**Background**

Visitor centres, showrooms and reception halls want a machine that meets people as a host would. It should walk up to them, greet them, guide them to a place and hand over or accept small items. Visitors stand close to it and touch its arms and hands. We need a full-size humanoid robot with two legs, two arms and five-fingered hands. We plan to build 100 a year.

**Goals**

- Walk on level, hard indoor floors and pass a doorway 800 mm clear.
- Stand between 1.5 and 1.9 m tall, to face adults at eye level.
- Give and take items of up to 2 kg in each hand, at any height from 0.9 to 1.2 m, with the palm at least 250 mm ahead of the chest.
- Gesture with arms, hands and head.
- See people and the floor ahead, hear and speak, and show simple information.
- Run for 2 hours on one charge. It walks for up to a quarter of that time, in short trips, and otherwise stands.

**Constraints**

- Mass no more than 80 kg, without the items carried.
- 48 V battery supply, to suit the chargers on site. One person must be able to change the battery on site.
- No exposed cables on the arms and hands.
- One press of a stop button must remove power from every drive.
- It must hang safely from a hoist for service and transport.
- Dry indoor use.

Processes and suppliers are open.

---

**What the legs and arms must hold**

I size the legs at the limit: 80 kg plus 2 kg in each hand, so 84 kg. The hip roll axes stand 220 mm apart. On one foot the body's weight then acts 0.11 m from the loaded hip: 84 × 9.81 × 0.11 = 91 N m.

The robot walks with its knees bent 28° and each thigh 14° forward. The knee lies 355 × sin 14° = 86 mm ahead of the load, which gives 84 × 9.81 × 0.086 = 71 N m.

For the arm, the worst case is 2 kg held straight out. The palm is 255 + 265 + 95 = 615 mm from the shoulder, so the item needs 12 N m. I estimate the arm at 5.5 kg, centred 0.26 m out, which adds 14 N m. The shoulder must hold 26 N m.

**Forty axes, and no driven waist**

Six axes in each leg place the foot freely. Seven in each arm let the elbow move while the hand stays put. Each hand has six and the neck two, forty in all. A waist axis would add a heavy joint under the torso, while the hips already yaw by ±45°.

**Two kinds of gearing in one joint layout**

Twenty-two joints use five sizes of one unit: a turned housing, a crossed-roller bearing, a reducer, a frameless motor and a driver board in the rear cover.

The legs turn at up to 570°/s, or 95 rpm. A 100:1 strain wave gear would need 9,500 rpm from the motor, so the knee and hip pitch use 20:1 planetary gearing and 1,900 rpm. The arms turn at 230°/s, and there 100:1 wins. A shoulder peak of 60 N m asks the motor for 60 / 100 / 0.8 = 0.75 N m, which fits an 80 mm drum.

In the leg units the planetary gearing sits inside the motor. Stacking the two would lengthen each thigh drum by about 13 mm, and each thigh has two drums.

**Hips that leave room for the thigh**

Yaw and roll use 110 mm units rated at 40 N m, with a 120 N m peak. Their axes lean 20°, which lifts the roll drum's front face a further 50 mm above the pitch axis. The thigh can then swing back 60° before it meets that drum.

The lean splits the 91 N m into 85 on roll and 31 on yaw. Roll is therefore above its rating on one foot, but below its peak. With a quarter of the time spent walking, each hip is loaded an eighth of the time: 85 × √(1/8) = 30 N m effective. The 155 mm unit would remove the doubt, but its bought parts weigh 0.7 kg more at each of the two roll axes.

**A knee driven from the hip**

A motor at the knee is simpler. However, the thigh unit's bought parts alone weigh 1.66 kg, and 355 mm down the leg they add 0.21 kg m² to every swing. I put the knee drum beside the hip pitch drum instead. A 36 mm crank pulls a steel link to an equal lever on the shin.

The price is a lever that changes with angle. The controller limits the link to 9 kN for the knee bearings' sake. That allows 78 N m with the leg straight, 217 N m at 28° and the full 250 N m from 37° to 115°. This is why the robot walks with bent knees, where the 71 N m that it needs is also within the unit's 90 N m rating.

The crank and its 12 mm pin are one piece of 42CrMo4. The link pulls 5 mm from the crank's face, so the pin sees 9,000 × 5 / 168 = 268 MPa. The link's weakest section, beside its 14 mm eye, is 64 mm² and sees about 140 MPa. Neither sum counts notches or fatigue: the pin's sharp root needs a fillet, and both parts a fatigue check.

The thigh frame is split along the leg's middle plane, so that crank and link go in from the side. An arm reaches round the pitch drum to a second bearing, 44 mm from the first, which shares the sideways load.

**Ankles worked by two rods**

Motors at the ankle would put their weight where the leg swings fastest. Both sit in the shin, 120 and 222 mm below the knee, and pull on the heel through rods. Together they pitch the foot, and against each other they roll it. The 58 mm cranks match the heel's lever, so pitch gets 2 × 18 = 36 N m rated and 100 N m peak. At 84 kg that peak carries the load 121 mm ahead of the ankle.

**Arms, wrists and fingers**

Shoulder pitch and roll are rated at 30 N m against the 26 needed. The elbow needs about 11 of its 15 N m.

Two 200 N linear servos in the forearm move the wrist. At 40° of bend their 17 mm lever shrinks to 12.7 mm and still gives 5.1 N m at full force, against 2.4 needed.

Each of the four fingers has one 100 N servo and a link that curls the tip. Its 7 mm lever gives 0.5 N m at the ends of travel and 0.7 N m in the middle. The thumb has two rotary servos.

**Frames milled, big shells moulded, small covers printed**

At 100 robots a year, frames are milled without dedicated tools: 7075 for the legs, pelvis and arm brackets, 6061 for the torso plates and forearm frames. Joint housings are turned, then drilled.

Six moulds make the chest, back, belly, shin and two thigh shells in PC-ABS. These have 2.5 mm walls, 1° of draft and side cores for the holes in their flanks. The shin shell is symmetric, so one mould serves both legs. The smaller covers and the hands are sintered PA12, which allows undercuts and deep screw wells. The visor is formed from tinted polycarbonate sheet.

**Power, senses and cables**

A 700 Wh pack feeds a fused branch to each limb. The arm units are hollow, and the 4 mm trunk cable runs through a 7 mm tube in each but the shoulder roll unit, which it passes behind. Leg cables hang in a loop at the hip, long enough for all three axes at their ends.

The head holds a display, a depth camera and speakers. A second depth camera watches the floor from the belly, a lidar looks out of the neck, and four microphones sit in the belly cover.

**Assembly and service**

Joint units are built aside. The pelvis comes first, then the legs, torso frame, head, shells and battery, and the arms last. An arm comes off at six screws once its shoulder cap is removed and its cable is freed inside the torso. The battery slides out of the back after four door screws and four of its own.

**Check against the brief**

- Height: met, 1,690 mm.
- Mass: met so far, 69 kg. The leg brakes and the larger battery must stay within the other 11 kg.
- Doorway: met, 500 mm across the elbows, but only with the upper arms down and the forearms held forward.
- Handover reach: met. The palm is 278 mm ahead of the chest at 0.9 m, the worst height.
- 2 kg in each hand: met by the arm joints. The grip is to be tested. A load hooked at the fingers' middle joints needs 0.19 N m of the rated 0.35. Lying across the fingertips it needs 0.42, so only about 1.7 kg can stay there. Heavier items must therefore be held at the middle joints or closer to the palm. The 0.5 N m peak covers the moment it takes to draw them in.
- Two hours: to be tested. An estimated 7 A average gives 700 / (48 × 7) = 2.1 h. A shoulder brake draws 6 W and holds 0.8 N m, which through 20:1 is only 16 of the knee's 71 N m, so the legs need stronger ones. Even at 6 W each, twelve would add 1.5 A and leave only 1.7 h. The battery must hold at least 48 × 8.5 × 2 = 816 Wh, and more if the chosen brakes draw more.
- Walking: to be tested. On long walks the hip roll motors run above their rating, at 85 × √(1/2) = 60 N m. The controller must limit each trip to a length still to be worked out from their heating.
- Gestures, senses and speech: provided for, with performance to be tested.
- Touch: not shown. The shoulder's peak can push with 60 / 0.615 = 98 N at the palm of a straight arm and harder with the elbow bent, and the open joints can pinch. Force and speed limits and finger-safe gaps must be worked out before visitors touch it.
- Dry indoor use: met. The open vents and plugs only rule out wet places.
- 48 V supply: met by the pack. The buyer must still say whether the site's chargers suit lithium-ion cells.
- Battery change: met by one person, but only with the robot hanging from its hoist, since it can't balance without power.
- Arm cables: missed. About 40 mm shows at the wrist, and short lengths at the shoulder, elbow and thumb. Elastic sleeves must cover these places without limiting the joints, which needs a test.
- Stop button: met for the 22 joint units, which a contactor in the button's circuit cuts. The main board cuts the 18 small servos after reading the button, so a fault there could leave them live. Their rails need a relay in that circuit too.
- Hoist: met, with two M10 eye bolts at about 340 N each, or 6 MPa on the thread's 58 mm². It takes a spreader bar, since the eyes are 180 mm apart and the 168 mm wide head stands between the slings.

Some weak spots remain. Only the shoulders have brakes, so after a stop the legs give way and the robot can fall. It needs a hoist or a clear space around it, but visitors stand close. Every leg unit needs a spring-applied brake, and the stop a safety-rated delay in which both feet come down first. That costs mass, length and running time, and the locked robot's stand against a push must be tested. The joints have no output encoders, so it must be switched on in a known pose. The leg brakes therefore need a release for use on the hoist, or locked legs couldn't be brought to that pose. At the shoulder's 60 N m peak, each of the six M3 output screws must hold 770 N by friction. That may be too much, and would leave the rest to a 2 mm dowel. This joint needs a test, and so do the hip yaw and roll outputs, with 1,050 N on each M4 screw at peak, and the ankle and arm units' outputs, with 640 and 560 N on each M3. At a friction of 0.15 even a class 12.9 M3, clamping with 4 kN, holds only 600 N, so all these outputs need diamond-coated friction shims on both sides of the flange.

**Open points**

The model that follows doesn't have these changes yet:

- Leg brakes, delayed stop, servo relay, larger battery, friction shims, crank pin fillet, trip and touch limits, finger-safe gaps and cable sleeves hold up its release.

design.py (build123d, millimetres) builds the pieces and their assembly, and ends with product, the parts list, where each made piece names the folder of its shop programs. Its other words: bodies: what moves as one, the first standing still; joins: how the copies of a body hold; joints: a tree, each at 0 in the pose drawn; loops: pins that close a linkage; couples: gears, screws, belts and cables; cables: drawn only; order: each copy with the way it comes from, and how far; show: about six seconds of the product at work; yearly: how many are made in a year; spec: the ratings, loads, sizes and flows of such a product; drives: what moves each axis; tools: tool points with their payload; balances: it walks, flies, swims or balances. Part 1 of 4:

FILE: design.py
"""Full-size humanoid service robot with forty driven axes. It faces -y; its left side is +x.

Limbs are drawn for the left side, each link about its own joint, with x outward, y backward and z up.
"""

import math
from bisect import bisect
from collections import defaultdict
from contextlib import contextmanager
from dataclasses import dataclass, replace
from functools import cache
from itertools import accumulate

from build123d import *


# ---------------------------------------------------------------- axes and links
SHOULDER_X, SHOULDER_Z = 198, 1352
UPPER_ARM, FOREARM = 255, 265
NECK_Y, NOD_Z = 12, 1482
HIP_X, HIP_Y = 110, -58  # middle of the pitch bracket
HIP_LEAN = 20  # the yaw axis leans forward, and the roll axis dips as much
HIP_REACH, HIP_DROP = 120, 28  # the pitch axis lies so far ahead of the yaw axis, and so far under the roll axis
LEG_OUT = 20  # from the roll axis to the leg's middle plane
THIGH, SHIN, ANKLE_Z = 355, 370, 75

LEG_POSE = {"left": dict(yaw=1, roll=-5.8, pitch=-5.5, knee=1), "right": dict(yaw=1, roll=-5.8, pitch=-5.5, knee=1)}
ARM_POSE = {
    "left": dict(pitch=0, roll=5.8, twist=-68, elbow=3, turn=80, bend=-39, tilt=0, finger=38, swing=66, thumb=4),
    "right": dict(pitch=0, roll=4.3, twist=-52, elbow=-5, turn=68, bend=-39.5, tilt=14, finger=42, swing=12, thumb=18),
}
NOD_POSE = 6

# ---------------------------------------------------------------- skin
# Rows: height, x from, x to, y from, y to, fullness (rear, front)
WALL, SEAM, GLUE = 2.5, 0.8, 0.1
DRAFT = math.tan(math.radians(1))
TORSO_SEAM = 35
TORSO = (
    (900, -50, 50, -68, 60, (3, 5), 35),
    (917, -68, 68, -84, 70, (3, 5), 35),
    (949, -88, 88, -105, 85, (3, 5), 35),
    (984, -102, 102, -116, 100, (3.2, 4), 35),
    (1012, -118, 118, -122, 112, (3.4, 3.8), 35),
    (1040, -123, 123, -127, 120, (3.6, 3.8), 35),
    (1082, -122, 122, -136, 124, (3.6, 3.8), 35),
    (1141, -121, 121, -139, 126, (3.6, 3.8), 35),
    (1205, -131, 131, -138, 128, (3.5, 3.8), 35),
    (1278, -142, 142, -131, 128, (3.3, 4), 35),
    (1318, -144, 144, -124, 125, (3.2, 4.2), 35),
    (1365, -142, 142, -108, 118, (3.1, 4.4), 35),
    (1397, -138, 138, -92, 110, (3, 4.4), 35),
    (1413, -130, 130, -80, 104, (2.8, 4), 35),
    (1428, -101, 101, -66, 94, (2.5, 3.2), 35),
    (1441, -68, 68, -53, 79, (2, 2.7), 35),
)
HEAD = (
    (-17, -54, 54, -63, 40, (2.4, 3), 0),
    (-8, -62, 62, -68, 58, (2.4, 3), 0),
    (13, -70, 70, -73, 80, (2.4, 3), 0),
    (48, -78, 78, -80, 97, (2.5, 3), 0),
    (88, -83, 83, -87, 104, (2.5, 3), 0),
    (126, -84, 84, -90, 102, (2.5, 3), 0),
)
CROWN = (82, 2.7, 2.5)  # rise, and fullness across and along
NECK = ((1412, -52, 52, -52, 52, 2, 0), (1426, -52, 52, -51, 52, 2, 0), (1440, -49, 49, -43, 51, 2.2, 0), (1456, -45, 45, -37, 50, 2.6, 0), (1480, -44, 44, -33, 46, 2.8, 0))
SHOULDER = ((-126, -46, 46, -47, 47, 2.1, 0), (-90, -45, 45, -49, 49, 2.3, 0), (-52, -45, 44, -54, 54, 3, 0), (-22, -48, 48, -58, 58, 3.8, 0), (0, -50, 50, -59, 59, 4, 0))
SHOULDER_TOP = (50, 2, 4)
SLEEVE = ((-292, -42, 47, -42, 42, 5, 0), (-255, -43, 47, -43, 44, 4.5, 0), (-215, -44, 47, -44, 45, 3.6, 0), (-170, -45, 47, -46, 46, 2.6, 0), (-127, -46, 46, -47, 47, 2.1, 0))
COWL = ((-214, -14, 66, -7, 7, 3.2, 0), (-204, -29, 66, -13, 13, 3.6, 0), (-190, -38, 66, -21, 21, 4, 0), (-177, -40, 66, -28, 28, 4, 0))
CUFF = ((-106, -40, 40, -40, 40, 2.1, 0), (-78, -41, 41, -42, 41, 2.1, 0), (-50, -45, 45, -45, 42, 2.2, 0))
WRIST_SLEEVE = ((-244, -31, 31, -34, 34, 2.6, 0), (-200, -34, 34, -37, 37, 2.6, 0), (-150, -38, 38, -39, 39, 2.3, 0), (-107, -40, 40, -40, 40, 2.1, 0))
THIGH_SKIN = (
    (-398, -40, 40, -58, 44, (4.8, 4.3), 0),
    (-355, -41, 41, -67, 52, (4.2, 4.7), 10),
    (-305, -43, 49, -77, 62, (3, 4.8), 28),
    (-210, -49, 65, -87, 76, (2, 4.8), 42),
    (-110, -56, 76, -95, 88, (2, 5), 47),
    (-50, -60, 78, -96, 93, (2.4, 5.6), 47),
    (0, -60, 78, -94, 94, (2.9, 6), 47),
)
THIGH_TOP = (94, 4, 2)
SHIN_SKIN = (
    (-329, -26, 26, -40, 30, (3.5, 3.6), 10),
    (-290, -32, 32, -49, 40, (3.5, 3.4), 12),
    (-235, -40, 40, -61, 55, (3.5, 3.3), 16),
    (-160, -45, 45, -71, 65, (3.5, 3.2), 20),
    (-100, -46, 46, -73, 65, (3.5, 3.1), 20),
    (-45, -42, 42, -72, 60, (3.5, 3), 15),
    (0, -35, 35, -70, 50, (3.5, 3.1), 6),
    (22, -31, 31, -67, 45, (3.5, 3.2), 3),
    (34, -29, 29, -59, 42, (3.5, 3.3), 2),
    (50, -27, 27, -46, 40, (3.5, 3.3), 0),
)
DRAFTED = (TORSO, THIGH_SKIN, SHIN_SKIN)  # moulded shells are cut from these
PALM = ((-100, -8, 21, -44, 44, 6, 0), (-80, -12, 22, -45, 45, 6, 0), (-50, -13, 22, -44, 44, 5, 0), (-34, -14, 21, -41, 41, 4.2, 0), (-22, -13, 18, -33, 33, 3.4, 0))
FINGERTIP, FINGERTIP_END = ((10, -8, 8, -8.5, 8.5, 3, 0), (24, -7, 8, -8, 8, 2.8, 0), (38, -4, 8, -7, 7, 2.4, 0)), (9, 2, 2)
THUMB_TIP, THUMB_END = ((12, -10, 10, -12, 12, 3.2, 0), (26, -9, 9, -11, 11, 2.8, 0), (42, -6, 7, -8, 8, 2.4, 0)), (10, 2, 2)
THUMB_ROOT = ((-37, -11, 11, -12, 11, 3.2, 0), (-20, -13, 12, -12, 12, 2.8, 0), (8, -10, 10, -10, 10, 2.2, 0))
# The shoe's rows run from toe to heel: y, half width, height above the sole.
SOLE_T = 5
SHOE = ((-186, 14, 16), (-182, 27, 22), (-170, 41, 29), (-148, 51, 36), (-112, 54, 44), (-70, 48, 56), (-30, 43, 66), (10, 45, 72), (45, 47, 74), (70, 41, 72), (84, 27, 66), (88, 14, 60))


# ---------------------------------------------------------------- sketches and features
WAYS = {"x": Vector(1, 0, 0), "y": Vector(0, 1, 0), "z": Vector(0, 0, 1)}
FAR = 400


def plane(axis, at):
    """The sketch plane across an axis. Sketches are drawn in (y, z) across x, (x, z) across y and (x, y) across z."""
    return {"x": Plane.YZ.offset(at), "y": Plane.XZ.offset(-at), "z": Plane.XY.offset(at)}[axis]


def polar(r, angle, about=(0, 0)):
    return about[0] + r * math.cos(math.radians(angle)), about[1] + r * math.sin(math.radians(angle))


def circle_of(d, count, start=0):
    return [polar(d / 2, start + 360 * k / count) for k in range(count)]


def grid(xs, ys):
    return [(x, y) for x in xs for y in ys]


def both(*corners):
    """Corners on one side, and their mirror images on the way back."""
    return [*corners, *((-c[0], *c[1:]) for c in reversed(corners))]


def disc(d, *centres):
    with BuildSketch() as sketch:
        with Locations(*(centres or [(0, 0)])):
            Circle(d / 2)
    return sketch.sketch


def rect(x0, x1, y0, y1, r=0):
    return outline((x0, y0, r), (x1, y0, r), (x1, y1, r), (x0, y1, r))


def outline(*corners):
    """A polygon through corners (x, y) or (x, y, fillet radius)."""
    points = [c[:2] for c in corners]
    turning = sum(a[0] * b[1] - a[1] * b[0] for a, b in zip(points, points[1:] + points[:1]))
    with BuildSketch() as sketch:
        Polygon(*(points if turning > 0 else points[::-1]), align=None)
        for x, y, r in (c for c in corners if len(c) > 2 and c[2]):
            fillet(sketch.vertices().sort_by_distance((x, y, 0))[0], r)
    return sketch.sketch


def lever(*circles):
    """The taut outline round circles (x, y, radius), given counter-clockwise."""
    pairs = list(zip(circles, circles[1:] + circles[:1]))
    normals = [math.degrees(math.atan2(b[1] - a[1], b[0] - a[0]) - math.acos((a[2] - b[2]) / math.dist(a[:2], b[:2]))) for a, b in pairs]
    with BuildSketch() as sketch:
        with BuildLine():
            for (a, b), n, following in zip(pairs, normals, normals[1:] + normals[:1]):
                Line(polar(a[2], n, a), polar(b[2], n, b))
                ThreePointArc(polar(b[2], n, b), polar(b[2], n + (following - n) % 360 / 2, b), polar(b[2], following, b))
        make_face()
    return sketch.sketch


def grown(sketch, by):
    with BuildSketch() as larger:
        add(sketch)
        offset(amount=by)
    return larger.sketch


def pad(sketch, axis, start, end, mode=Mode.ADD):
    return extrude(plane(axis, min(start, end)) * sketch, amount=abs(end - start), dir=WAYS[axis], mode=mode)


def pocket(sketch, axis, start=-FAR, end=FAR):
    pad(sketch, axis, start, end, Mode.SUBTRACT)


def trim(sketch, axis, start=-FAR, end=FAR):
    pad(sketch, axis, start, end, Mode.INTERSECT)


def prism(sketch, axis, start=-FAR, end=FAR, slant=(0, 0, 0)):
    """A cutter. slant shifts its section by so much for each millimetre along the axis."""
    way = WAYS[axis] + Vector(slant)
    return Solid.extrude(Pos(way * start) * (plane(axis, 0) * sketch).face(), way * (end - start))


def flared(sketch, axis, start, end):
    """A prism that widens by the draft from start to end."""
    rim = sketch.face().outer_wire()
    return Solid.make_loft([plane(axis, start) * rim, plane(axis, end) * rim.offset_2d(abs(end - start) * DRAFT, Kind.INTERSECTION)], ruled=True)


def cut(*cutters):
    for cutter in cutters:
        add(cutter, mode=Mode.SUBTRACT)


def turned(*corners, at=Location(), mode=Mode.ADD):
    """Revolves corners (diameter, z) or (diameter, z, chamfer) about the z axis of each place."""
    points = []
    for k, corner in enumerate(corners):
        here, *others = (Vector(c[0] / 2, 0, c[1]) for c in (corner, corners[k - 1], corners[(k + 1) % len(corners)]))
        points += [here + (other - here).normalized() * corner[2] for other in others] if len(corner) > 2 and corner[2] else [here]
    solid = revolve(Face(Wire.make_polygon(points)), Axis.Z, mode=Mode.PRIVATE).solid()
    add([place * solid for place in (at if isinstance(at, (list, tuple)) else [at])], mode=mode)


# ---------------------------------------------------------------- lofted skins
SECTION_POINTS = 12


def section(z, x0, x1, y0, y1, rear, front, mid, draft):
    """Two half superellipses that meet on the widest line and lean in from it."""
    edges = []
    for depth, power in ((y1 - mid, rear), (y0 - mid, front)):
        turns = [k * math.pi / 400 for k in range(1, 400)]
        curve = [(math.copysign(abs(math.cos(t)) ** (2 / power), math.cos(t)), depth * math.sin(t) ** (2 / power)) for t in turns]
        fine = [Vector((x0 + x1) / 2 + ((x1 - x0) / 2 - draft * abs(y)) * across, mid + y, z) for across, y in curve]
        fine = [Vector(x1, mid, z), *fine, Vector(x0, mid, z)]
        run = [0, *accumulate((b - a).length for a, b in zip(fine, fine[1:]))]
        step = run[-1] / SECTION_POINTS
        spots = [(bisect(run, step * k) - 1, step * k) for k in range(1, SECTION_POINTS)]
        points = [fine[0], *(fine[i] + (fine[i + 1] - fine[i]) * ((s - run[i]) / (run[i + 1] - run[i])) for i, s in spots), fine[-1]]
        ways = [Vector(-draft * step, math.copysign(step, way * depth), 0) for way in (1, -1)]
        edges.append(Edge.make_spline(points, ways, parameters=list(range(SECTION_POINTS + 1)), scale=False))
    return Wire(edges)


def dome(row, rise, across, along):
    """Rows that close a skin above its last row."""
    z, x0, x1, y0, y1, rear, front, mid = row
    x, rows = (x0 + x1) / 2, []
    for h in (0.2, 0.4, 0.55, 0.7, 0.8, 0.88, 0.94, 0.975, 0.992, 0.999):
        fx, fy = ((1 - h**n) ** (1 / n) for n in (across, along))
        rows.append((z + rise * h, x + (x0 - x) * fx, x + (x1 - x) * fx, y0 * fy, y1 * fy, rear + (2.2 - rear) * h * h, front + (2.2 - front) * h * h, mid * fy))
    return rows


def even(rows, count):
    """Rows at even steps, on curves that pass through the given ones and never overshoot them."""
    steps = [math.hypot(b[0] - a[0], max(abs(v - u) for u, v in zip(a[1:5], b[1:5]))) for a, b in zip(rows, rows[1:])]
    rates = [[(v - u) / h for u, v in zip(a, b)] for a, b, h in zip(rows, rows[1:], steps)]
    slopes = [rates[0], *([2 * p * q / (p + q) if p * q > 0 else 0 for p, q in zip(a, b)] for a, b in zip(rates, rates[1:])), rates[-1]]
    out = []
    for i in range(count):
        s, k = i * sum(steps) / (count - 1), 0
        while k < len(steps) - 1 and s > steps[k]:
            s, k = s - steps[k], k + 1
        t, h = s / steps[k], steps[k]
        out.append([(1 + 2 * t) * (1 - t) ** 2 * a + t * (1 - t) ** 2 * h * p + t * t * (3 - 2 * t) * b + t * t * (t - 1) * h * q for a, b, p, q in zip(rows[k], rows[k + 1], slopes[k], slopes[k + 1])])
    return out


def sunk(rows, depth):
    """The rows of the surface that lies depth under the given one."""
    out = []
    for k, row in enumerate(rows):
        a, b = rows[max(k - 1, 0)], rows[min(k + 1, len(rows) - 1)]
        leans = [math.atan2((b[i] - a[i]) * (-1) ** i, b[0] - a[0]) for i in range(1, 5)]
        lift = depth * math.sin(sum(leans) / 4)
        out.append([row[0] + lift, *(row[i] - (-1) ** i * (depth - lift * math.sin(t)) / math.cos(t) for i, t in enumerate(leans, 1)), *row[5:]])
    return out


@cache
def skin(rows, depth=0, top=None, shut=False):
    """A smooth solid along z, or the room that lies depth under its surface and runs out through its open ends."""
    draft = DRAFT if rows in DRAFTED else 0
    rows = [(*r[:5], *(r[5] if isinstance(r[5], tuple) else (r[5], r[5])), r[6]) for r in rows]
    rows += dome(rows[-1], *top) if top else []
    outer = even(rows, min(2 + 2 * len(rows), 30))
    rows = sunk(outer, depth)
    if depth > 0 and not shut:
        rows[0][0] = outer[0][0] - depth / 10
        rows[-1][0] = rows[-1][0] if top else outer[-1][0] + depth / 10
    return Solid.make_loft([section(*r, draft) for r in rows])


# ---------------------------------------------------------------- list of pieces
PIECES, MAKERS = {}, {}
ANODISED = "black anodised"
FRAME = dict(material="aluminium 6061-T6", finish=ANODISED)
STRONG = dict(material="aluminium 7075-T6", finish=ANODISED)
BRIGHT = dict(material="aluminium 7075-T6", finish="aluminium")
STEEL = dict(material="alloy steel 42CrMo4", finish="blackened steel")
STAINLESS = dict(material="stainless steel 303", finish="stainless steel")
SILVER = dict(material="PA12", finish="#b9bbc0 paint")
BLACK = dict(material="PA12", finish="#1d1f21 plastic")
MOULDED_SILVER, MOULDED_BLACK = (dict(entry, material="PC-ABS") for entry in (SILVER, BLACK))
BOARD = dict(material="FR4", finish="#14774a plastic")


def made(entry):
    """Lists the piece that make_<piece>() builds."""

    def listed(maker):
        folder = maker.__name__.removeprefix("make_")
        name = folder.replace("_", " ").capitalize()
        PIECES[name], MAKERS[name] = dict(folder=folder, **entry), cache(maker)
        return MAKERS[name]

    return listed


def bought(name, sold_as, maker, *sizes, **entry):
    PIECES[name], MAKERS[name] = dict(bought=sold_as, **entry), lambda: maker(*sizes)
    return name


def mirrored(piece):
    with BuildPart() as part:
        add(mirror(piece, Plane.YZ, mode=Mode.PRIVATE))
    return part.part


def round_part(*corners, at=Location()):
    with BuildPart() as part:
        turned(*corners, at=at)
    return part.part


def ring(bore, outside, start, end, edge=0):
    return round_part((bore, start), (outside, start, edge), (outside, end, edge), (bore, end))


# ---------------------------------------------------------------- screws and standard parts
# Metric screws, standoffs and cable holders are set with thread locker.
# Size: pitch, head diameter, key, clearance hole, counterbore.
METRIC = {2: (0.4, 3.8, 1.5, 2.4, 4.4), 2.5: (0.45, 4.5, 2, 2.9, 5), 3: (0.5, 5.5, 2.5, 3.4, 6), 4: (0.7, 7, 3, 4.5, 8), 5: (0.8, 8.5, 4, 5.5, 9.5), 6: (1, 10, 5, 6.6, 11), 8: (1.25, 13, 6, 9, 15), 10: (1.5, 16, 8, 11, 18)}
BUTTON = {3: (5.7, 2), 8: (14, 5)}  # ISO 7380: head diameter, key
# Thread-forming screws for plastic. Size: head diameter, head height, pilot hole, clearance hole, counterbore.
TAPPING = {2.2: (4.2, 1.8, 1.75, 2.6, 5), 2.9: (5.5, 2.4, 2.3, 3.4, 6.5)}
WELL = 70  # reach of a shell's screw well


def face(way, at, u=0, v=0):
    """A place at (u, v) of a sketch plane, with its z along way ("+x", "-y", ...) and its y along v."""
    place = plane(way[1], at).location * Pos(u, v)
    return place if way in ("+x", "-y", "+z") else place * Rot(0, 180, 0)


@dataclass(frozen=True)
class Screws:
    """Screws of one size. Each spot lies on the face that they go into, its z toward the head, which bears grip above it."""

    d: float
    length: float
    grip: float
    spots: tuple
    button: bool = False
    foot: float = 0  # they go into standoffs that stand on the faces at +foot and -foot

    def at(self, *places):
        return replace(self, spots=tuple(place * spot for place in places for spot in self.spots))

    def __add__(self, other):
        return replace(self, spots=self.spots + other.spots)

    @property
    def depth(self):
        return self.length - self.grip + 1


def screws(d, length, grip, way, at, points):
    return Screws(d, length, grip, tuple(face(way, at, *point) for point in points))


def side_screws(d, length, grip, at, points):
    """The same screws from both sides, into the faces at +x and -x."""
    return screws(d, length, grip, "+x", at, points) + screws(d, length, grip, "-x", -at, points)


STANDOFF_THREAD = 6


def on_standoffs(foot, *spots):
    """Screws through a moulded shell's sides, into standoffs (y, z, length)."""
    return Screws(3, 6, 1.8, tuple(face(way, s * (foot + length), y, z) for way, s in (("+x", 1), ("-x", -1)) for y, z, length in spots), True, foot)


def standoff_length(s, spot):
    return round(abs(spot.position.X) - s.foot)


def studs(s):
    """The standoffs' own threads."""
    return Screws(s.d, STANDOFF_THREAD, 0, tuple(spot * Pos(0, 0, -standoff_length(s, spot)) for spot in s.spots))


def clear(s, sink=0, start=0):
    """Clearance holes, with counterbores that reach sink above the heads' seats."""
    hole, well = (METRIC.get(s.d) or TAPPING[s.d])[-2:]
    above = [(well, s.grip), (well, s.grip + sink)] if sink else []
    turned((0, start), (hole, start), (hole, s.grip), *above, (0, s.grip + sink), at=s.spots, mode=Mode.SUBTRACT)


def tap(s, through=0):
    """Tapped holes through a wall of that thickness, or blind ones that end in the tap drill's point."""
    pitch = METRIC[s.d][0]
    core, floor = s.d - pitch, -s.depth - 3 * pitch
    below = [(s.d, -through), (0, -through)] if through else [(s.d, -s.depth - pitch), (core, -s.depth - pitch), (core, floor), (0, floor - 0.18 * core)]
    turned((0, 0), (s.d, 0), *below, at=s.spots, mode=Mode.SUBTRACT)


def pilot(s):
    d = TAPPING[s.d][2]
    turned((0, 0), (d, 0), (d, -s.depth), (0, -s.depth), at=s.spots, mode=Mode.SUBTRACT)


def seat(d, depth, at, lead=0.5):
    """A bore under a face, with its lead-in."""
    turned((0, 0), (d + 2 * lead, 0), (d, -lead), (d, -depth), (0, -depth), at=at, mode=Mode.SUBTRACT)


def threads(*patterns):
    return [{"male": False, "d": s.d, "pitch": METRIC[s.d][0], "from": spot.position, "to": (spot * Pos(0, 0, -s.depth - METRIC[s.d][0])).position} for s in patterns for spot in s.spots]


def make_screw(d, length):
    head, high, key = (METRIC[d][1], d, METRIC[d][2]) if d in METRIC else (*TAPPING[d][:2], d / 2)
    tip = [(0, -length), (d, -length, d / 8)] if d in METRIC else [(0, -length), (d / 5, -length), (d, 0.8 * d - length)]
    with BuildPart() as part:
        turned(*tip, (d, 0), (head, 0), (head, high, d / 10), (0, high))
        pocket(hexagon(key), "z", high / 2, high)
    return part.part


def hexagon(across):
    return outline(*circle_of(across / math.cos(math.pi / 6), 6))


def make_button_screw(d, length):
    head, key = BUTTON[d]
    with BuildPart() as part:
        turned((0, -length), (d, -length, d / 8), (d, 0), (head, 0), (head, 0.08 * d), (0.91 * head, 0.22 * d), (0.41 * head, 0.55 * d), (0, 0.55 * d))
        pocket(hexagon(key), "z", 0.2 * d, d)
    return part.part


def make_standoff(length):
    with BuildPart() as part:
        pad(hexagon(5), "z", -length, 0)
        turned((0, -length), (3, -length), (3, -length - STANDOFF_THREAD, 0.4), (0, -length - STANDOFF_THREAD))
        pocket(disc(3), "z", -STANDOFF_THREAD, 0)
    return part.part


def standoff(length):
    ends = [{"male": male, "d": 3, "pitch": 0.5, "from": [0, 0, z], "to": [0, 0, z - STANDOFF_THREAD]} for male, z in ((False, 0), (True, -length))]
    return bought(f"Standoff M3x{length}", f"steel hexagon standoff M3 x {length}, male and female", make_standoff, length, grams=round(0.18 * length, 1), material="steel", finish="zinc steel", threads=ends)


def screw(d, length, button=False):
    if button:
        return bought(f"Button screw M{d}x{length}", f"ISO7380 M{d}x{length}", make_button_screw, d, length, finish="blackened steel")
    name, sold_as = (f"Screw M{d}x{length:g}", f"ISO4762 M{d}x{length:g}") if d in METRIC else (f"Tapping screw {d}x{length:g}", f"TAPPING {d}x{length:g}")
    return bought(name, sold_as, make_screw, d, length, finish="blackened steel")


def dowel(d, length):
    return bought(f"Dowel {d}x{length}", f"ISO2338 {d}x{length}", ring, 0, d, 0, length, d / 10)


def spring_pin(d, length):
    """Drawn as it sits in its hole. Free, it is 0.2 larger."""
    return bought(f"Spring pin {d}x{length}", f"coiled spring pin {d} x {length}, ISO 8750", ring, 0.6 * d, d, 0, length, d / 12, grams=round(0.004 * d * d * length, 2), material="stainless steel", finish="stainless steel")


BALL_BEARINGS = {6802: (15, 24, 5)}


def ball_bearing(number):
    bore, outside, width = BALL_BEARINGS[number]
    race = bore + 0.32 * (outside - bore)
    return (bought(f"Bearing {number} outer ring", f"BEARING {number}", ring, race + 0.1, outside, 0, width, 0.3), bought(f"Bearing {number} inner ring", f"BEARING {number}", ring, bore, race, 0, width))


def make_raceway(free, race, width):
    middle = width / 2
    return round_part((free, 0, 0.5), (race, 0), (race, middle - 2), (race + 3, middle), (race, middle + 2), (race, width), (free, width, 0.5))


def thin_bearing(name, kind, bore, outside, width):
    sold_as, race = f"{kind} ball bearing {bore} x {outside} x {width}, sealed", (bore + outside) / 2
    entry = dict(grams=round(0.002 * (outside**2 - bore**2) * width), material="steel", finish="steel")
    return bought(f"{name} outer ring", sold_as, make_raceway, outside, race + 0.1, width, **entry), bought(f"{name} inner ring", sold_as, make_raceway, bore, race, width, **entry)


def make_cable_holder(height):
    with BuildPart() as part:
        turned((0, -STANDOFF_THREAD), (3, -STANDOFF_THREAD, 0.4), (3, 0), (7, 0), (7, height - 4), (0, height - 4))
        pad(disc(10, (0, height)), "y", -2, 2)
        pocket(disc(7, (0, height)), "y")
    return part.part


def cable_holder(height):
    stud = [{"male": True, "d": 3, "pitch": 0.5, "from": [0, 0, 0], "to": [0, 0, -STANDOFF_THREAD]}]
    return bought(f"Cable holder {height}", f"screw-in cable holder M3 x {height}, with its tie", make_cable_holder, height, grams=1, material="PA6", finish="black plastic", threads=stud)


@dataclass(frozen=True)
class Holder:
    """Ties a cable down, height above a place and along its y."""

    at: Location
    height: float = 6

    stud = property(lambda h: Screws(3, STANDOFF_THREAD, 0, (h.at,)))


def bush(bore, length):
    return bought(f"Bush {bore}x{length}", f"wrapped PTFE-lined bronze bush {bore} x {bore + 2} x {length}, ISO 3547", ring, bore + 0.04, bore + 2.04, 0, length, 0.3, material="bronze", finish="bronze", grams=2)


E_CLIPS = {8: (16, 1), 6: (12, 0.7)}


def make_e_clip(groove):
    outside, thick = E_CLIPS[groove]
    with BuildPart() as part:
        turned((groove, 0), (outside, 0), (outside, thick), (groove, thick))
        pocket(rect(0, outside, -0.43 * groove, 0.43 * groove), "z")
    return part.part


def e_clip(groove):
    return bought(f"E-clip {groove}", f"DIN6799 {groove}", make_e_clip, groove)


def make_nut(d, across, high):
    with BuildPart() as part:
        pad(hexagon(across), "z", 0, high)
        pocket(disc(d), "z")
    return part.part


def lands(s, pull):
    """Flat seats for the standoffs, which fade into a moulded shell's wall along its pull (+1 or -1 in y)."""
    seats = []
    for x, y, z in (spot.position for spot in s.spots):
        out = math.copysign(1, x)
        ends = [plane("y", y + pull * run) * rect(x - out * run * 0.6 * DRAFT, x + out * 20, z - 4.5 - run * DRAFT, z + 4.5 + run * DRAFT).wire() for run in (-4, 80)]
        seats.append(Solid.make_loft(ends, ruled=True))
    return seats


def room(rows, top=None, bosses=(), posts=(), ribs=(), solids=(), shut=False):
    """The inside of a shell. bosses take screws' heads, posts their threads; ribs (sketch, axis, from, to) and solids stay filled."""
    with BuildPart(mode=Mode.PRIVATE) as part:
        add(skin(rows, WALL, top, shut))
        for s, reach in [(s, WELL) for s in bosses] + [(s, -WELL) for s in posts]:
            turned((0, 0), (9.5, 0), (9.5, reach), (0, reach), at=s.spots, mode=Mode.SUBTRACT)
        for rib in ribs:
            pocket(*rib)
        cut(*solids)
    return part.part


def hollow(rows, top=None, **inside):
    add(skin(rows, 0, top))
    add(room(rows, top, **inside), mode=Mode.SUBTRACT)


def relief(rows, top, depth, sketch, axis, start, end):
    """What a recess of even depth takes from a skin."""
    with BuildPart(mode=Mode.PRIVATE) as part:
        pad(sketch, axis, start, end)
        add(skin(rows, depth, top), mode=Mode.SUBTRACT)
    return part.part


# ---------------------------------------------------------------- joint units
PLATE = 8  # thickness of the plate round the nose
LINK_FACE, OUTPUT_FACE = 9, 11  # the driven link begins here; its pilot recess ends there
PROUD_TOP = 20  # and a link without counterbores ends here
PLAY, NOSE_PLAY = 0.04, 0.07  # taken off every pilot and bonded seat, and off the housings' noses
PRESS, RING_PRESS = 0.02, 0.01  # interference of dowels and ball bearings' outer rings, and of thin rings that a shoulder holds
RUN = 0.03  # taken off pins that turn in bushes
ROLLER_W, SEAL_W = 8, 4
REDUCER_FLANGE, INPUT_D, INPUT_HEX, CABLE_BORE = 3, 15, 13, 9
CABLE_TUBE = (7, 8)  # bonded into the flange of a hollow unit, it keeps the cable off the rotor
COVER_T, COVER_H, BOARD_T, BOARD_GAP = 3, 12, 1.6, 3
ENCODER, LEAD_WAY = (20, 28, 2), 1.2
SOCKET = (14, 6, 7)  # XT30 (2+2) power and CAN socket
SOCKET_Y, SOCKET_PINS, BRAKE_PADS = -14, (-5, 0), (14.6, 14.6)


@dataclass(frozen=True)
class Unit:
    name: str
    d: float
    length: float
    roller: float  # bore of the crossed-roller bearing
    nose: float
    bolt: float
    count: int
    mount_circle: float
    output_circle: float
    reducer: tuple  # diameter, length
    stator: tuple  # outside, bore, length
    magnet_bore: float
    board: float
    ratio: int
    rating: tuple  # rated and peak N m, degrees a second
    grams: tuple  # stator, magnet ring, reducer, bearing
    hollow: bool = False
    brake: bool = False
    flat_back: bool = False
    fins: int = 0

    wall = property(lambda u: u.bolt + 3)
    flange_d = property(lambda u: u.roller + 5)
    seal_d = property(lambda u: u.flange_d + 7)
    cup_d = property(lambda u: u.board + 8)
    back = property(lambda u: -u.length - COVER_H)
    phase = property(lambda u: 90 - 180 / u.count)
    dowel_d = property(lambda u: u.bolt - 1)
    dowel_at = property(lambda u: (0, u.output_circle / 2))
    motor_end = property(lambda u: -u.length + (12 if u.brake else 3 if u.hollow else 2))
    link_top = property(lambda u: OUTPUT_FACE + u.output.grip + u.bolt)
    plug = property(lambda u: (0, SOCKET_Y, u.back))

    @property
    def mount(self):
        return screws(self.bolt, 10, PLATE - self.bolt, "+z", 0, circle_of(self.mount_circle, self.count, self.phase))

    @property
    def output(self):
        return screws(self.bolt, 25, min(4, PLATE - self.bolt), "+z", OUTPUT_FACE, circle_of(self.output_circle, self.count, self.phase))

    @property
    def long_output(self):
        """For links whose screw heads stand proud."""
        return replace(self.output, length=30, grip=self.output.grip + 5)

    @property
    def carrier_screws(self):
        through = OUTPUT_FACE + ROLLER_W / 2
        return replace(self.output.at(Pos(0, 0, -through)), grip=self.output.grip + through)

    @property
    def reducer_screws(self):
        angles = (30, 150, 210, 330) if self.count == 6 else (45, 135, 225, 315)
        return screws(self.bolt, 10 if self.bolt > 3 else 8, REDUCER_FLANGE + (self.bolt == 4), "-z", -self.wall, [polar(self.mount_circle / 2, a) for a in angles])

    @property
    def cover_screws(self):
        return self.cover_screws_through(0)

    def cover_screws_through(self, plate):
        grip = (COVER_H if self.flat_back else COVER_T) + plate
        length = next(length for length in (8, 16, 20, 25) if length >= grip + 4)
        return screws(3 if self.fins else 2.5, length, grip, "-z", -self.length, circle_of((self.d + self.stator[0]) / 2, 4, 0 if self.flat_back else 45))

    @property
    def board_screws(self):
        return screws(2, 5, BOARD_T, "+z", -self.length - BOARD_GAP - BOARD_T, circle_of(self.board - 6, 2))


LEG_BOARD, ARM_BOARD = 72, 54
THIGH_UNIT = Unit("Thigh unit", 155, 35, 70, 94, 5, 8, 108, 56, (90, 30), (140, 106, 16), 99, LEG_BOARD, 20, (90, 250, 570), (690, 115, 760, 90), fins=5)
HIP_UNIT = Unit("Hip unit", 110, 38, 50, 74, 4, 6, 86, 38, (64, 33), (96, 76, 20), 70, LEG_BOARD, 16, (40, 120, 570), (360, 85, 430, 70), fins=5)
ANKLE_UNIT = Unit("Ankle unit", 88, 33, 35, 58, 3, 6, 68, 26, (49, 28), (78, 60, 18), 55, ARM_BOARD, 16, (18, 50, 460), (235, 50, 230, 50))
SHOULDER_UNIT = Unit("Shoulder unit", 80, 55, 35, 55, 3, 6, 63, 26, (56, 28), (70, 42, 13), 34, ARM_BOARD, -100, (30, 60, 230), (215, 40, 290, 50), hollow=True, brake=True)
ARM_UNIT = Unit("Arm unit", 70, 44, 25, 45, 3, 6, 53, 18, (46, 28), (60, 36, 11), 29, ARM_BOARD, -100, (15, 30, 230), (135, 25, 170, 40), hollow=True, flat_back=True)
UNITS = (THIGH_UNIT, HIP_UNIT, ANKLE_UNIT, SHOULDER_UNIT, ARM_UNIT)


def unit_housing(u):
    seal, race, stator, shoulder = u.seal_d, u.roller + 2 * ROLLER_W - RING_PRESS, u.stator[0], u.motor_end + u.stator[2]
    with BuildPart() as part:
        turned((seal, PLATE, 0.4), (u.nose - NOSE_PLAY, PLATE, 0.5), (u.nose - NOSE_PLAY, 0), (u.d, 0, 1), (u.d, -u.length, 0.4), (stator, -u.length, 0.4), (stator, shoulder), (stator - 1, shoulder),
               (stator - 1, -u.wall), (race, -u.wall, 0.5), (race, ROLLER_W / 2), (seal, ROLLER_W / 2))
        if u.fins:
            turned((u.d - 2, 0), (u.d, 0), (u.d, -2), (u.d - 2, -2), at=[Pos(0, 0, -5 - 4 * k) for k in range(u.fins)], mode=Mode.SUBTRACT)
        tap(u.mount, through=u.wall)
        tap(u.reducer_screws, through=u.wall)
        tap(u.cover_screws_through(PLATE if u.flat_back else 0))
    return part.part


def unit_flange(u):
    """Carries the bearing's inner ring and the seal's lip. The link's screws pass through it into the reducer."""
    bore = CABLE_TUBE[1] + GLUE if u.hollow else CABLE_BORE
    with BuildPart() as part:
        turned((bore, OUTPUT_FACE, 0.5), (u.flange_d - PLAY, OUTPUT_FACE, 0.5), (u.flange_d - PLAY, ROLLER_W / 2), (u.roller + RING_PRESS, ROLLER_W / 2), (u.roller + RING_PRESS, -ROLLER_W / 2, 0.5), (bore, -ROLLER_W / 2, 0.5))
        clear(u.carrier_screws)
        pocket(disc(u.dowel_d + PLAY, u.dowel_at), "z")
    return part.part


def unit_hub(u):
    """Carries the magnets. In the leg units it is a cup round the planetary stage."""
    top, web, rear, seat_d = u.motor_end + u.stator[2], -u.reducer[1] - 1, 1 - u.length, u.magnet_bore - PLAY
    front = [(0, web), (seat_d, web, 0.5)] if u.hollow else [(0, web), (u.reducer[0] + 2, web), (u.reducer[0] + 2, top), (seat_d, top, 0.4)]
    collar = [(u.magnet_bore + 3, u.motor_end), (u.magnet_bore + 3, u.motor_end - 1)] + ([(ENCODER[1] - PLAY, u.motor_end - 1), (ENCODER[1] - PLAY, rear)] if u.hollow else [])
    with BuildPart() as part:
        turned(*front, (seat_d, u.motor_end), *collar, (ENCODER[0] - PLAY, rear), (ENCODER[0] - PLAY, rear - 3, 0.4), (0, rear - 3))
        pocket(hexagon(INPUT_HEX), "z")
    return part.part


def unit_cover(u):
    top, ledge = -u.length, -u.length - BOARD_GAP - BOARD_T
    cup = [(u.d, top - COVER_T, 0.5), (u.cup_d + 4, top - COVER_T), (u.cup_d + 4, top - COVER_T - 2), (u.cup_d + RING_PRESS, top - COVER_T - 2), (u.cup_d + RING_PRESS, u.back, 0.6)]
    with BuildPart() as part:
        turned((u.board + 2, top - LEAD_WAY), (u.stator[0] - 3, top - LEAD_WAY), (u.stator[0] - 3, top + 1.5), (u.stator[0] - PLAY, top + 1.5, 0.4), (u.stator[0] - PLAY, top), (u.d, top), *([(u.d, u.back, 0.3)] if u.flat_back else cup),
               (CABLE_BORE, u.back, 0.6), (CABLE_BORE, u.back + 2), (u.board - 9, u.back + 2), (u.board - 9, ledge), (u.board + 2, ledge))
        pocket(rect(-SOCKET[0] / 2 - 1, SOCKET[0] / 2 + 1, SOCKET_Y - SOCKET[1] / 2 - 1, SOCKET_Y + SOCKET[1] / 2 + 1, 2.5), "z")
        clear(u.cover_screws)
        tap(u.board_screws)
    return part.part


def driver_board(d):
    with BuildPart() as part:
        pad(disc(d), "z", 0, BOARD_T)
        pocket(disc(CABLE_BORE), "z")
        pocket(disc(2.2, *circle_of(d - 6, 2)), "z")
        pocket(disc(2, *grid(SOCKET_PINS, [SOCKET_Y])), "z")
    return part.part


@made(STRONG)
def make_thigh_unit_housing():
    return unit_housing(THIGH_UNIT)


@made(BRIGHT)
def make_thigh_unit_flange():
    return unit_flange(THIGH_UNIT)


@made(BRIGHT)
def make_thigh_unit_hub():
    return unit_hub(THIGH_UNIT)


@made(FRAME)
def make_thigh_unit_cover():
    return unit_cover(THIGH_UNIT)


@made(STRONG)
def make_hip_unit_housing():
    return unit_housing(HIP_UNIT)


@made(BRIGHT)
def make_hip_unit_flange():
    return unit_flange(HIP_UNIT)


@made(BRIGHT)
def make_hip_unit_hub():
    return unit_hub(HIP_UNIT)


@made(FRAME)
def make_hip_unit_cover():
    return unit_cover(HIP_UNIT)


@made(STRONG)
def make_ankle_unit_housing():
    return unit_housing(ANKLE_UNIT)


@made(BRIGHT)
def make_ankle_unit_flange():
    return unit_flange(ANKLE_UNIT)


@made(BRIGHT)
def make_ankle_unit_hub():
    return unit_hub(ANKLE_UNIT)


@made(FRAME)
def make_ankle_unit_cover():
    return unit_cover(ANKLE_UNIT)


@made(STRONG)
def make_shoulder_unit_housing():
    return unit_housing(SHOULDER_UNIT)


@made(BRIGHT)
def make_shoulder_unit_flange():
    return unit_flange(SHOULDER_UNIT)


@made(BRIGHT)
def make_shoulder_unit_hub():
    return unit_hub(SHOULDER_UNIT)


@made(FRAME)
def make_shoulder_unit_cover():
    return unit_cover(SHOULDER_UNIT)


@made(STRONG)
def make_arm_unit_housing():
    return unit_housing(ARM_UNIT)


@made(BRIGHT)
def make_arm_unit_flange():
    return unit_flange(ARM_UNIT)


@made(BRIGHT)
def make_arm_unit_hub():
    return unit_hub(ARM_UNIT)


@made(FRAME)
def make_arm_unit_cover():
    return unit_cover(ARM_UNIT)


@made(BOARD)
def make_leg_driver_board():
    return driver_board(LEG_BOARD)


@made(BOARD)
def make_arm_driver_board():
    return driver_board(ARM_BOARD)


def make_roller_ring(u, outer):
    half, race = ROLLER_W / 2, u.roller + ROLLER_W + (0.03 if outer else -0.03)
    free = u.roller + 2 * ROLLER_W * outer
    return round_part((free, -half, 0.5), (race, -half), (race, -2), (race - 4, 0), (race, 2), (race, half), (free, half, 0.5))


FRONT_BEARING_Z, RACE_SEAT = -17, 23.995  # 6802 bearings, in K6 seats


def rear_bearing_z(u):
    return 1 - u.reducer[1]


def make_reducer_case(u):
    race, (body, length), under, rear = u.roller + 2 * ROLLER_W, u.reducer, -u.wall - u.reducer_screws.grip, rear_bearing_z(u)
    rim = min(u.mount_circle + 2 * u.bolt + 1, u.stator[0] - 1.5)
    with BuildPart() as part:
        turned((race - 6, -ROLLER_W / 2), (race - PLAY, -ROLLER_W / 2, 0.4), (race - PLAY, -u.wall), (rim, -u.wall, 0.5), (rim, under), (body, under), (body, -length, 0.5), (21, -length), (21, rear), (RACE_SEAT, rear), (RACE_SEAT, rear + 5), (race - 6, rear + 5))
        clear(u.reducer_screws)
    return part.part


def make_reducer_output(u):
    """The flexspline, or the carrier with its planets."""
    outside, teeth_end = u.roller + 6, rear_bearing_z(u) + 5.5
    with BuildPart() as part:
        turned((CABLE_BORE, -ROLLER_W / 2), (outside, -ROLLER_W / 2), (outside, FRONT_BEARING_Z), (RACE_SEAT, FRONT_BEARING_Z), (RACE_SEAT, FRONT_BEARING_Z + 5), (21, FRONT_BEARING_Z + 5), (21, FRONT_BEARING_Z + 5.4), (CABLE_BORE, FRONT_BEARING_Z + 5.4))
        if u.hollow:
            turned((outside - 2, FRONT_BEARING_Z + 2), (outside + 3, FRONT_BEARING_Z + 2), (outside + 3, teeth_end), (outside - 2, teeth_end))
        else:
            pad(disc((outside + 3 - 25) / 2, *circle_of((outside + 3 + 25) / 2, 3, 90)), "z", teeth_end, FRONT_BEARING_Z + 4)
        tap(u.carrier_screws, through=u.carrier_screws.depth + 0.5)
        pocket(disc(u.dowel_d - PRESS, u.dowel_at), "z", -ROLLER_W / 2, -ROLLER_W / 2 - 5)
    return part.part


def make_reducer_input(u):
    """The rotor's shaft, with the wave generator or the sun."""
    cam, bore, low, web = u.roller + 3 if u.hollow else 24, CABLE_BORE * u.hollow, rear_bearing_z(u) + 5, -u.reducer[1] - 1
    with BuildPart() as part:
        turned((0, FRONT_BEARING_Z + 5), (INPUT_D, FRONT_BEARING_Z + 5, 0.4), (INPUT_D, FRONT_BEARING_Z), (17, FRONT_BEARING_Z), (17, FRONT_BEARING_Z - 0.5), (cam, FRONT_BEARING_Z - 0.5), (cam, low + 0.5), (17, low + 0.5), (17, low), (INPUT_D, low), (INPUT_D, web), (0, web))
        pad(hexagon(INPUT_HEX - 0.06), "z", web, -u.length - 2)
        if bore:
            pocket(disc(bore), "z")
    return part.part


def make_stator(u):
    outside, bore, length = u.stator
    with BuildPart() as part:
        turned((bore, u.motor_end), (outside - PLAY, u.motor_end), (outside - PLAY, u.motor_end + length, 0.3), (bore, u.motor_end + length))
        pocket(disc((outside - bore) / 6, *circle_of((outside + bore) / 2 - 2, 12)), "z")
    return part.part


def make_seal(u):
    """The lip is drawn as it sits on the flange. Free, it is 0.8 smaller."""
    outside, lip = u.seal_d + 0.08, u.flange_d - PLAY
    return round_part((outside, PLATE), (outside, PLATE - SEAL_W), (u.flange_d + 4, PLATE - SEAL_W), (lip, PLATE - 1), (lip, PLATE))


def make_socket():
    wide, deep, high = SOCKET
    with BuildPart() as part:
        pad(outline(*both((wide / 2, -deep / 2), (wide / 2, deep / 2 - 1.5), (wide / 2 - 1.5, deep / 2))), "z", 0, high)
        pocket(rect(1.5 - wide / 2, wide / 2 - 1.5, 1 - deep / 2, deep / 2 - 1), "z", high - 2, high)
    return part.part


bought("Drive socket", "keyed XT30 (2+2) board socket with plug, 48 V 30 A and CAN", make_socket, grams=3, material="PA6", finish="#d9a520 plastic")
for u in UNITS:
    motor = f"frameless torque motor {u.stator[0]} x {u.stator[2]}, 48 V, {u.rating[1] / abs(u.ratio) / 0.8:.1f} N m peak"
    reducer = f"{'strain wave' if u.hollow else 'two-stage planetary'} reducer {abs(u.ratio)}:1, {u.reducer[0]} mm, {u.rating[1]} N m peak"
    roller = f"crossed-roller bearing {u.roller} x {u.roller + 2 * ROLLER_W} x {ROLLER_W}"
    bought(f"{u.name} stator", motor, make_stator, u, grams=u.grams[0], material="steel", finish="copper")
    bought(f"{u.name} rotor", motor, ring, u.magnet_bore, u.stator[1] - 1, u.motor_end, u.motor_end + u.stator[2], grams=u.grams[1], material="steel", finish="steel")
    for role, maker, grams in (("case", make_reducer_case, (u.grams[2] - 30) / 2), ("output", make_reducer_output, (u.grams[2] - 30) / 2), ("input", make_reducer_input, 30)):
        tapped = dict(threads=threads(u.carrier_screws)) if role == "output" else {}
        bought(f"{u.name} reducer {role}", reducer, maker, u, grams=grams, material="steel", finish="steel", **tapped)
    for role in ("outer", "inner"):
        bought(f"{u.name} bearing {role} ring", roller, make_roller_ring, u, role == "outer", grams=u.grams[3] / 2, material="steel", finish="steel")
    bought(f"{u.name} seal", f"lip seal {u.flange_d} x {u.seal_d} x {SEAL_W} NBR", make_seal, u, grams=u.flange_d // 15, material="rubber NBR", finish="black rubber")
BRAKE, BRAKE_Z = "spring-applied brake 70 x 8, 24 V 6 W, 0.8 N m", SHOULDER_UNIT.motor_end - 1


def make_brake_body():
    with BuildPart() as part:
        turned((44, 0), (70 - PLAY, 0), (70 - PLAY, -8), (44, -8), (44, -3.2), (54, -3.2), (54, -1.3), (44, -1.3), at=Pos(0, 0, BRAKE_Z))
        pocket(rect(-5, 5, 28, 40), "z")
    return part.part


bought("Brake body", BRAKE, make_brake_body, grams=95, material="steel", finish="blackened steel")
bought("Brake disc", BRAKE, round_part, (ENCODER[1], BRAKE_Z, 0.5), (36, BRAKE_Z), (36, BRAKE_Z - 1.5), (52, BRAKE_Z - 1.5), (52, BRAKE_Z - 3), (36, BRAKE_Z - 3), (36, BRAKE_Z - 8), (ENCODER[1], BRAKE_Z - 8), grams=25, material="steel", finish="steel")
# The driver reads the rotor to 14 bits and counts its turns from the pose in which the robot is switched on. There is no output encoder
bought("Encoder ring", "diametric magnet ring 20 x 28 x 2", round_part, (ENCODER[0], 0, 0.5), (ENCODER[1], 0), (ENCODER[1], -ENCODER[2]), (ENCODER[0], -ENCODER[2]), grams=3, material="steel", finish="dark grey plastic")


def cable_tube(length):
    return bought(f"Cable tube {length}", f"nylon tube 7 x 8, {length} long", ring, *CABLE_TUBE, 0, length, grams=1, material="PA6", finish="white plastic")


def mount_seat(u, at):
    """Pilot bore and screw holes in the plate that carries a unit."""
    seat(u.nose, PLATE, at * Rot(180, 0, 0))
    clear(u.mount.at(at), sink=u.bolt)


def output_seat(u, at, proud=False):
    """Pilot recess, screw holes, dowel hole and cable way in the link that a unit drives."""
    top, d = PROUD_TOP if proud else u.link_top, u.dowel_d + PLAY
    seat(u.flange_d, OUTPUT_FACE - LINK_FACE, at * Pos(0, 0, LINK_FACE) * Rot(180, 0, 0), 0.4)
    clear((u.long_output if proud else u.output).at(at), sink=0 if proud else u.bolt)
    turned((0, 0), (d, 0), (d, top), (0, top), at=at * Pos(*u.dowel_at), mode=Mode.SUBTRACT)
    if u.hollow:
        turned((0, 0), (CABLE_BORE, 0), (CABLE_BORE, top), (0, top), at=at, mode=Mode.SUBTRACT)


# ---------------------------------------------------------------- pelvis and hips
def thigh_frame(crossing, pose):
    return crossing * Rot(0, 0, pose["yaw"]) * Rot(0, -pose["roll"], 0) * TO_PITCH * Rot(-pose["pitch"], 0, 0)


def ankle_frame(crossing, pose):
    return thigh_frame(crossing, pose) * Pos(0, 0, -THIGH) * Rot(pose["knee"], 0, 0) * Pos(0, 0, -SHIN)


# The pelvis is drawn in its leaning frame, about the line on which the yaw and roll axes cross.
TO_PITCH = Pos(LEG_OUT, -HIP_REACH, -HIP_DROP) * Rot(-HIP_LEAN, 0, 0)
LEANING = Pos(0, HIP_Y, 0) * Rot(HIP_LEAN, 0, 0) * Pos(0, HIP_REACH, HIP_DROP)
PELVIS = Pos(0, 0, ANKLE_Z - ankle_frame(LEANING, LEG_POSE["left"]).position.Z) * LEANING
DECK, PELVIS_R, PELVIS_RIM, WAIST_X, WAIST_Y, WAIST_T = 84, 66, 10, 36, 44, 10
YAW_SEAT, ROLL_Y = face("-z", DECK), 30
ROLL_SEAT = face("-y", ROLL_Y)
DRUM_X = 24  # the pitch and knee units bear this far to either side of the leg's middle plane
PITCH_SEAT, KNEE_SEAT = face("+x", -DRUM_X), face("-x", DRUM_X)
WAIST_SCREWS = side_screws(6, 20, WAIST_T, WAIST_X, grid((-20, 0, 20), [DECK + 22]))


@made(STRONG)
def make_pelvis():
    with BuildPart() as part:
        pad(lever((HIP_X, 0, PELVIS_R), (-HIP_X, 0, PELVIS_R)), "z", DECK - PLATE, DECK + PELVIS_RIM)
        pocket(lever((HIP_X, 0, PELVIS_R - 8), (-HIP_X, 0, PELVIS_R - 8)), "z", DECK, FAR)
        pad(rect(-WAIST_X, WAIST_X, -WAIST_Y, WAIST_Y, 4), "z", DECK, DECK + 34)
        pocket(rect(12 - WAIST_X, WAIST_X - 12, -35, 35, 9), "z")
        for x in (HIP_X, -HIP_X):
            mount_seat(HIP_UNIT, Pos(x, 0) * YAW_SEAT)
        tap(WAIST_SCREWS, through=12)
    return part.part


@made(STRONG)
def make_hip_yoke():
    top, under = DECK - LINK_FACE, DECK - PROUD_TOP
    with BuildPart() as part:
        pad(lever((0, 0, 55), (34, top - 6, 6), (-34, top - 6, 6)), "y", ROLL_Y - PLATE, ROLL_Y)
        pad(outline(*both((40, top, 6), (40, 50, 2), (31, 50, 2), (31, under, 6.5))), "y", -33, ROLL_Y - PLATE)
        pad(rect(-34, 34, 58, top), "y", ROLL_Y, ROLL_Y + 5)
        mount_seat(HIP_UNIT, ROLL_SEAT)
        output_seat(HIP_UNIT, YAW_SEAT, proud=True)
    return part.part


@made(STRONG)
def make_left_pitch_bracket():
    """An I-beam from the roll unit's flange to the ring that carries the pitch unit."""
    back, centre = ROLL_Y - LINK_FACE, (-HIP_REACH, -HIP_DROP)
    with BuildPart() as part:
        pad(rect(-36, back, -33, 33, 2), "x", -31, 31)
        pocket(rect(-60, ROLL_Y - PROUD_TOP, -27, 27, 6.5), "x")
        pad(outline((back - 2, -33), (back - 2, 33), (-HIP_REACH, 33), polar(64, -42, centre), (-38.5, -33, 20)), "x", -PLATE / 2, PLATE / 2)
        pad(disc(128, centre), "x", -PLATE / 2, PLATE / 2)
        mount_seat(THIGH_UNIT, TO_PITCH * PITCH_SEAT)
        output_seat(HIP_UNIT, ROLL_SEAT, proud=True)
    return part.part


@made(STRONG)
def make_right_pitch_bracket():
    return mirrored(make_left_pitch_bracket())


# ---------------------------------------------------------------- thigh and knee
KNEE = (0, -THIGH)
CHEEK_X, THIGH_X, THIGH_FRONT, THIGH_REAR = 19, 32, -56, 30
KNEE_CRANK, CRANK_ANGLE, PIN_D, CRANK_PIN = 36, 104, 10, 12  # crank and shin lever form a parallelogram with the thigh
KNEE_LEVER = polar(KNEE_CRANK, CRANK_ANGLE)
HIP_POSTS, THIGH_POSTS = [polar(57, a) for a in (0, 180)], [(22, -100), (22, -165), (THIGH_FRONT + 6, -106), (THIGH_FRONT + 6, -268)]
THIGH_SCREWS = screws(5, 35, 26, "+x", 0, THIGH_POSTS)
AXLE_X = THIGH_X - 3
AXLE_SCREWS = screws(3, 10, 3, "+z", 0, circle_of(36, 4, 45))

SUPPORT_SCREWS = screws(5, 16, 10, "-x", -THIGH_X, grid((-11, 11), (-132, -147)))
THIGH_SPLIT, THIGH_POST_CORES = -112, {-135: 31, -245: 23}
THIGH_FRONT_SCREWS = screws(2.9, 25, 5, "+y", THIGH_FRONT, grid((-17.5, 17.5), THIGH_POST_CORES))
THIGH_REAR_SCREWS = side_screws(3, 10, 3, THIGH_X, [(20, -312)]) + screws(3, 10, 3, "-x", -THIGH_X, [(20, -190)])
SUPPORT_X = -DRUM_X - THIGH_UNIT.length - COVER_T - 2
SUPPORT_HOLDER = Holder(face("+y", 20, SUPPORT_X - 6, -72) * Rot(0, 0, 160))
THIGH_HOLDERS = {s: Holder(face(way, s * DRUM_X, 20, -232) * Rot(0, 0, 180)) for s, way in ((1, "-x"), (-1, "+x"))}
THIGH_PAD = ((0, 20, 26), (-4, -62, 22))


def thigh_half(s):
    """Side plate, windowed front wall and posts of the outer (s = 1) or inner (s = -1) half."""
    pad(outline((THIGH_REAR, -84, 4), (THIGH_FRONT, -84, 4), (THIGH_FRONT, -294, 10), (-28, -THIGH - 10), (THIGH_REAR, -THIGH)), "x", s * DRUM_X, s * THIGH_X)
    pad(disc(2 * THIGH_REAR, KNEE), "x", s * DRUM_X, s * THIGH_X)
    pad(disc(48, KNEE), "x", s * CHEEK_X, s * DRUM_X)
    wall, post = THIGH_FRONT + 5, THIGH_FRONT + 12
    pad(outline((THIGH_FRONT, -284), (wall, -284), (wall, -279, 4.5), (post, -272, 3), (post, -264, 3), (wall, -257, 4.5), (wall, -112, 4.5), (post, -112), (post, -100), (THIGH_FRONT, -100)), "x", 0, s * DRUM_X)
    for z in (-160, -205, -250):
        pocket(rect(-70, -40, z, z + 32), "x", 0, s * 12)
    pad(disc(14, *THIGH_POSTS[:2]), "x", 0, s * THIGH_X)
    for low, high in ((-225, -175), (-292, -238)):
        pocket(rect(-38, 10, low, high, 9), "x")
    pocket(disc(18, (KNEE_LEVER[0], KNEE_LEVER[1] - THIGH)), "x")
    axle = face("+x" if s > 0 else "-x", s * AXLE_X, *KNEE)
    pocket(disc(45, KNEE), "x", s * AXLE_X, s * FAR)
    seat(28, AXLE_X - CHEEK_X, axle)
    tap(AXLE_SCREWS.at(axle), through=AXLE_X - CHEEK_X)
    tap(THIGH_REAR_SCREWS + THIGH_HOLDERS[s].stud, through=THIGH_X - DRUM_X)
    clear(THIGH_FRONT_SCREWS)
    pocket(disc(6 + PLAY if s > 0 else 6 - PRESS, *HIP_POSTS), "x")


def hip_plate():
    return lever((0, 0, 66), (THIGH_FRONT + 8, -104, 8), (THIGH_REAR - 8, -104, 8))


@made(STRONG)
def make_left_inner_thigh():
    near, far = THIGH_UNIT.link_top - DRUM_X, LINK_FACE - DRUM_X
    with BuildPart() as part:
        pad(hip_plate(), "x", near, far)
        pad(rect(THIGH_FRONT, THIGH_REAR, -112, -84, 4), "x", far, -DRUM_X)
        pad(disc(12, *HIP_POSTS), "x", 0, near)
        thigh_half(-1)
        output_seat(THIGH_UNIT, PITCH_SEAT)
        tap(SUPPORT_SCREWS, through=THIGH_X - DRUM_X)
        tap(THIGH_SCREWS)
    return part.part


@made(STRONG)
def make_left_outer_thigh():
    with BuildPart() as part:
        pad(hip_plate(), "x", DRUM_X - PLATE, DRUM_X)
        pad(disc(12, *HIP_POSTS), "x", 0, DRUM_X)
        thigh_half(1)
        mount_seat(THIGH_UNIT, KNEE_SEAT)
        clear(THIGH_SCREWS, sink=10)
    return part.part


@made(STRONG)
def make_right_inner_thigh():
    return mirrored(make_left_inner_thigh())


@made(STRONG)
def make_right_outer_thigh():
    return mirrored(make_left_outer_thigh())


SUPPORT_STUDS = SUPPORT_HOLDER.stud + Holder(SUPPORT_HOLDER.at * Pos(0, 0, -40) * Rot(0, 180, 0)).stud  # one for each leg


@made(STRONG)
def make_support_arm():
    """Reaches round the pitch drum to a bearing on its cover."""
    out = SUPPORT_X - 10
    with BuildPart() as part:
        pad(outline((out, -40), (out + 8, -40), (out + 8, -80, 9), (-44, -100, 9), (-THIGH_X, -100), (-THIGH_X, -156), (-THIGH_X - 10, -156), (-THIGH_X - 10, -121, 9), (out, -86, 16)), "y", -20, 20)
        pad(disc(108), "x", SUPPORT_X, out)
        pad(outline(*both((20, -74), (20, -65.5, 12), polar(53.9, -35))), "x", out, out + 8)
        seat(96 - PRESS, 8, face("+x", SUPPORT_X))
        pocket(disc(91), "x")
        clear(SUPPORT_SCREWS)
        tap(SUPPORT_STUDS)
    return part.part


@made(STEEL)
def make_knee_crank():
    """One piece with its pin, which bears 9 kN."""
    with BuildPart() as part:
        pad(lever((0, 0, 41), (0, -KNEE_CRANK - 4, 9)), "z", LINK_FACE, THIGH_UNIT.link_top)
        output_seat(THIGH_UNIT, Location())
        turned((0, 0), (CRANK_PIN - RUN, 0), (CRANK_PIN - RUN, 9, 0.5), (0, 9), at=Pos(0, -KNEE_CRANK, THIGH_UNIT.link_top))
    return part.part


@made(STEEL)
def make_knee_link():
    with BuildPart() as part:
        pad(outline(*both((11, 11, 10.9), (11, -14, 9), (7.5, -30, 20), (7.5, 30 - THIGH, 20), (11, 14 - THIGH, 9), (11, -11 - THIGH, 10.9))), "z", -4, 4)
        seat(CRANK_PIN + 2, 8, Pos(0, 0, 4), 0.3)
        seat(PIN_D + 2, 8, Pos(0, -THIGH, 4), 0.3)
    return part.part


@made(STEEL)
def make_knee_axle():
    shoulder = SHIN_X - AXLE_X
    with BuildPart() as part:
        turned((19, 3, 0.5), (44, 3, 0.5), (44, 0), (28 - PLAY, 0), (28 - PLAY, shoulder, 0.4), (25 + RING_PRESS, shoulder), (25 + RING_PRESS, shoulder - 7, 0.5), (19, shoulder - 7))
        clear(AXLE_SCREWS)
    return part.part


@made(STEEL)
def make_leg_pin():
    """Through the shin's fork at knee and ankle; the groove takes a DIN 6799 clip."""
    d, groove = PIN_D - RUN, -2 * SHIN_X - 0.1
    return round_part((0, 2), (14, 2), (14, 0), (d, 0), (d, groove), (8, groove), (8, groove - 1.05), (d, groove - 1.05), (d, groove - 3, 0.5), (0, groove - 3))


def hip_opening():
    return prism(outline((57, 120), (54, -21, 80), (-17, -121, 50), (-100, -125), (-100, 120)), "y", slant=(DRAFT, 0, -DRAFT))


def knee_opening():
    return prism(outline((-120, -324), (-62, -326, 8), (-16, -400, 34), (37, -388, 34), (35, -286, 30), (84, -236), (120, -236), (120, -430), (-120, -430)), "x")


def thigh_front(gap):
    """All that lies ahead of the seam between the thigh's two shells."""
    with BuildPart() as part:
        pad(outline((-150, 120), (gap - 4, 120), (gap + 42, 36, 40), (gap + 42, -130, 60), (gap + 32, -268, 90), (gap - 52, -372), (-150, -376)), "x", 0, 130)
        pad(outline((-150, 120), (gap - 52, 120), (gap - 50, -240, 100), (gap - 28, -335, 16), (gap - 52, -372), (-150, -376)), "x", -130, 0)
    return part.part
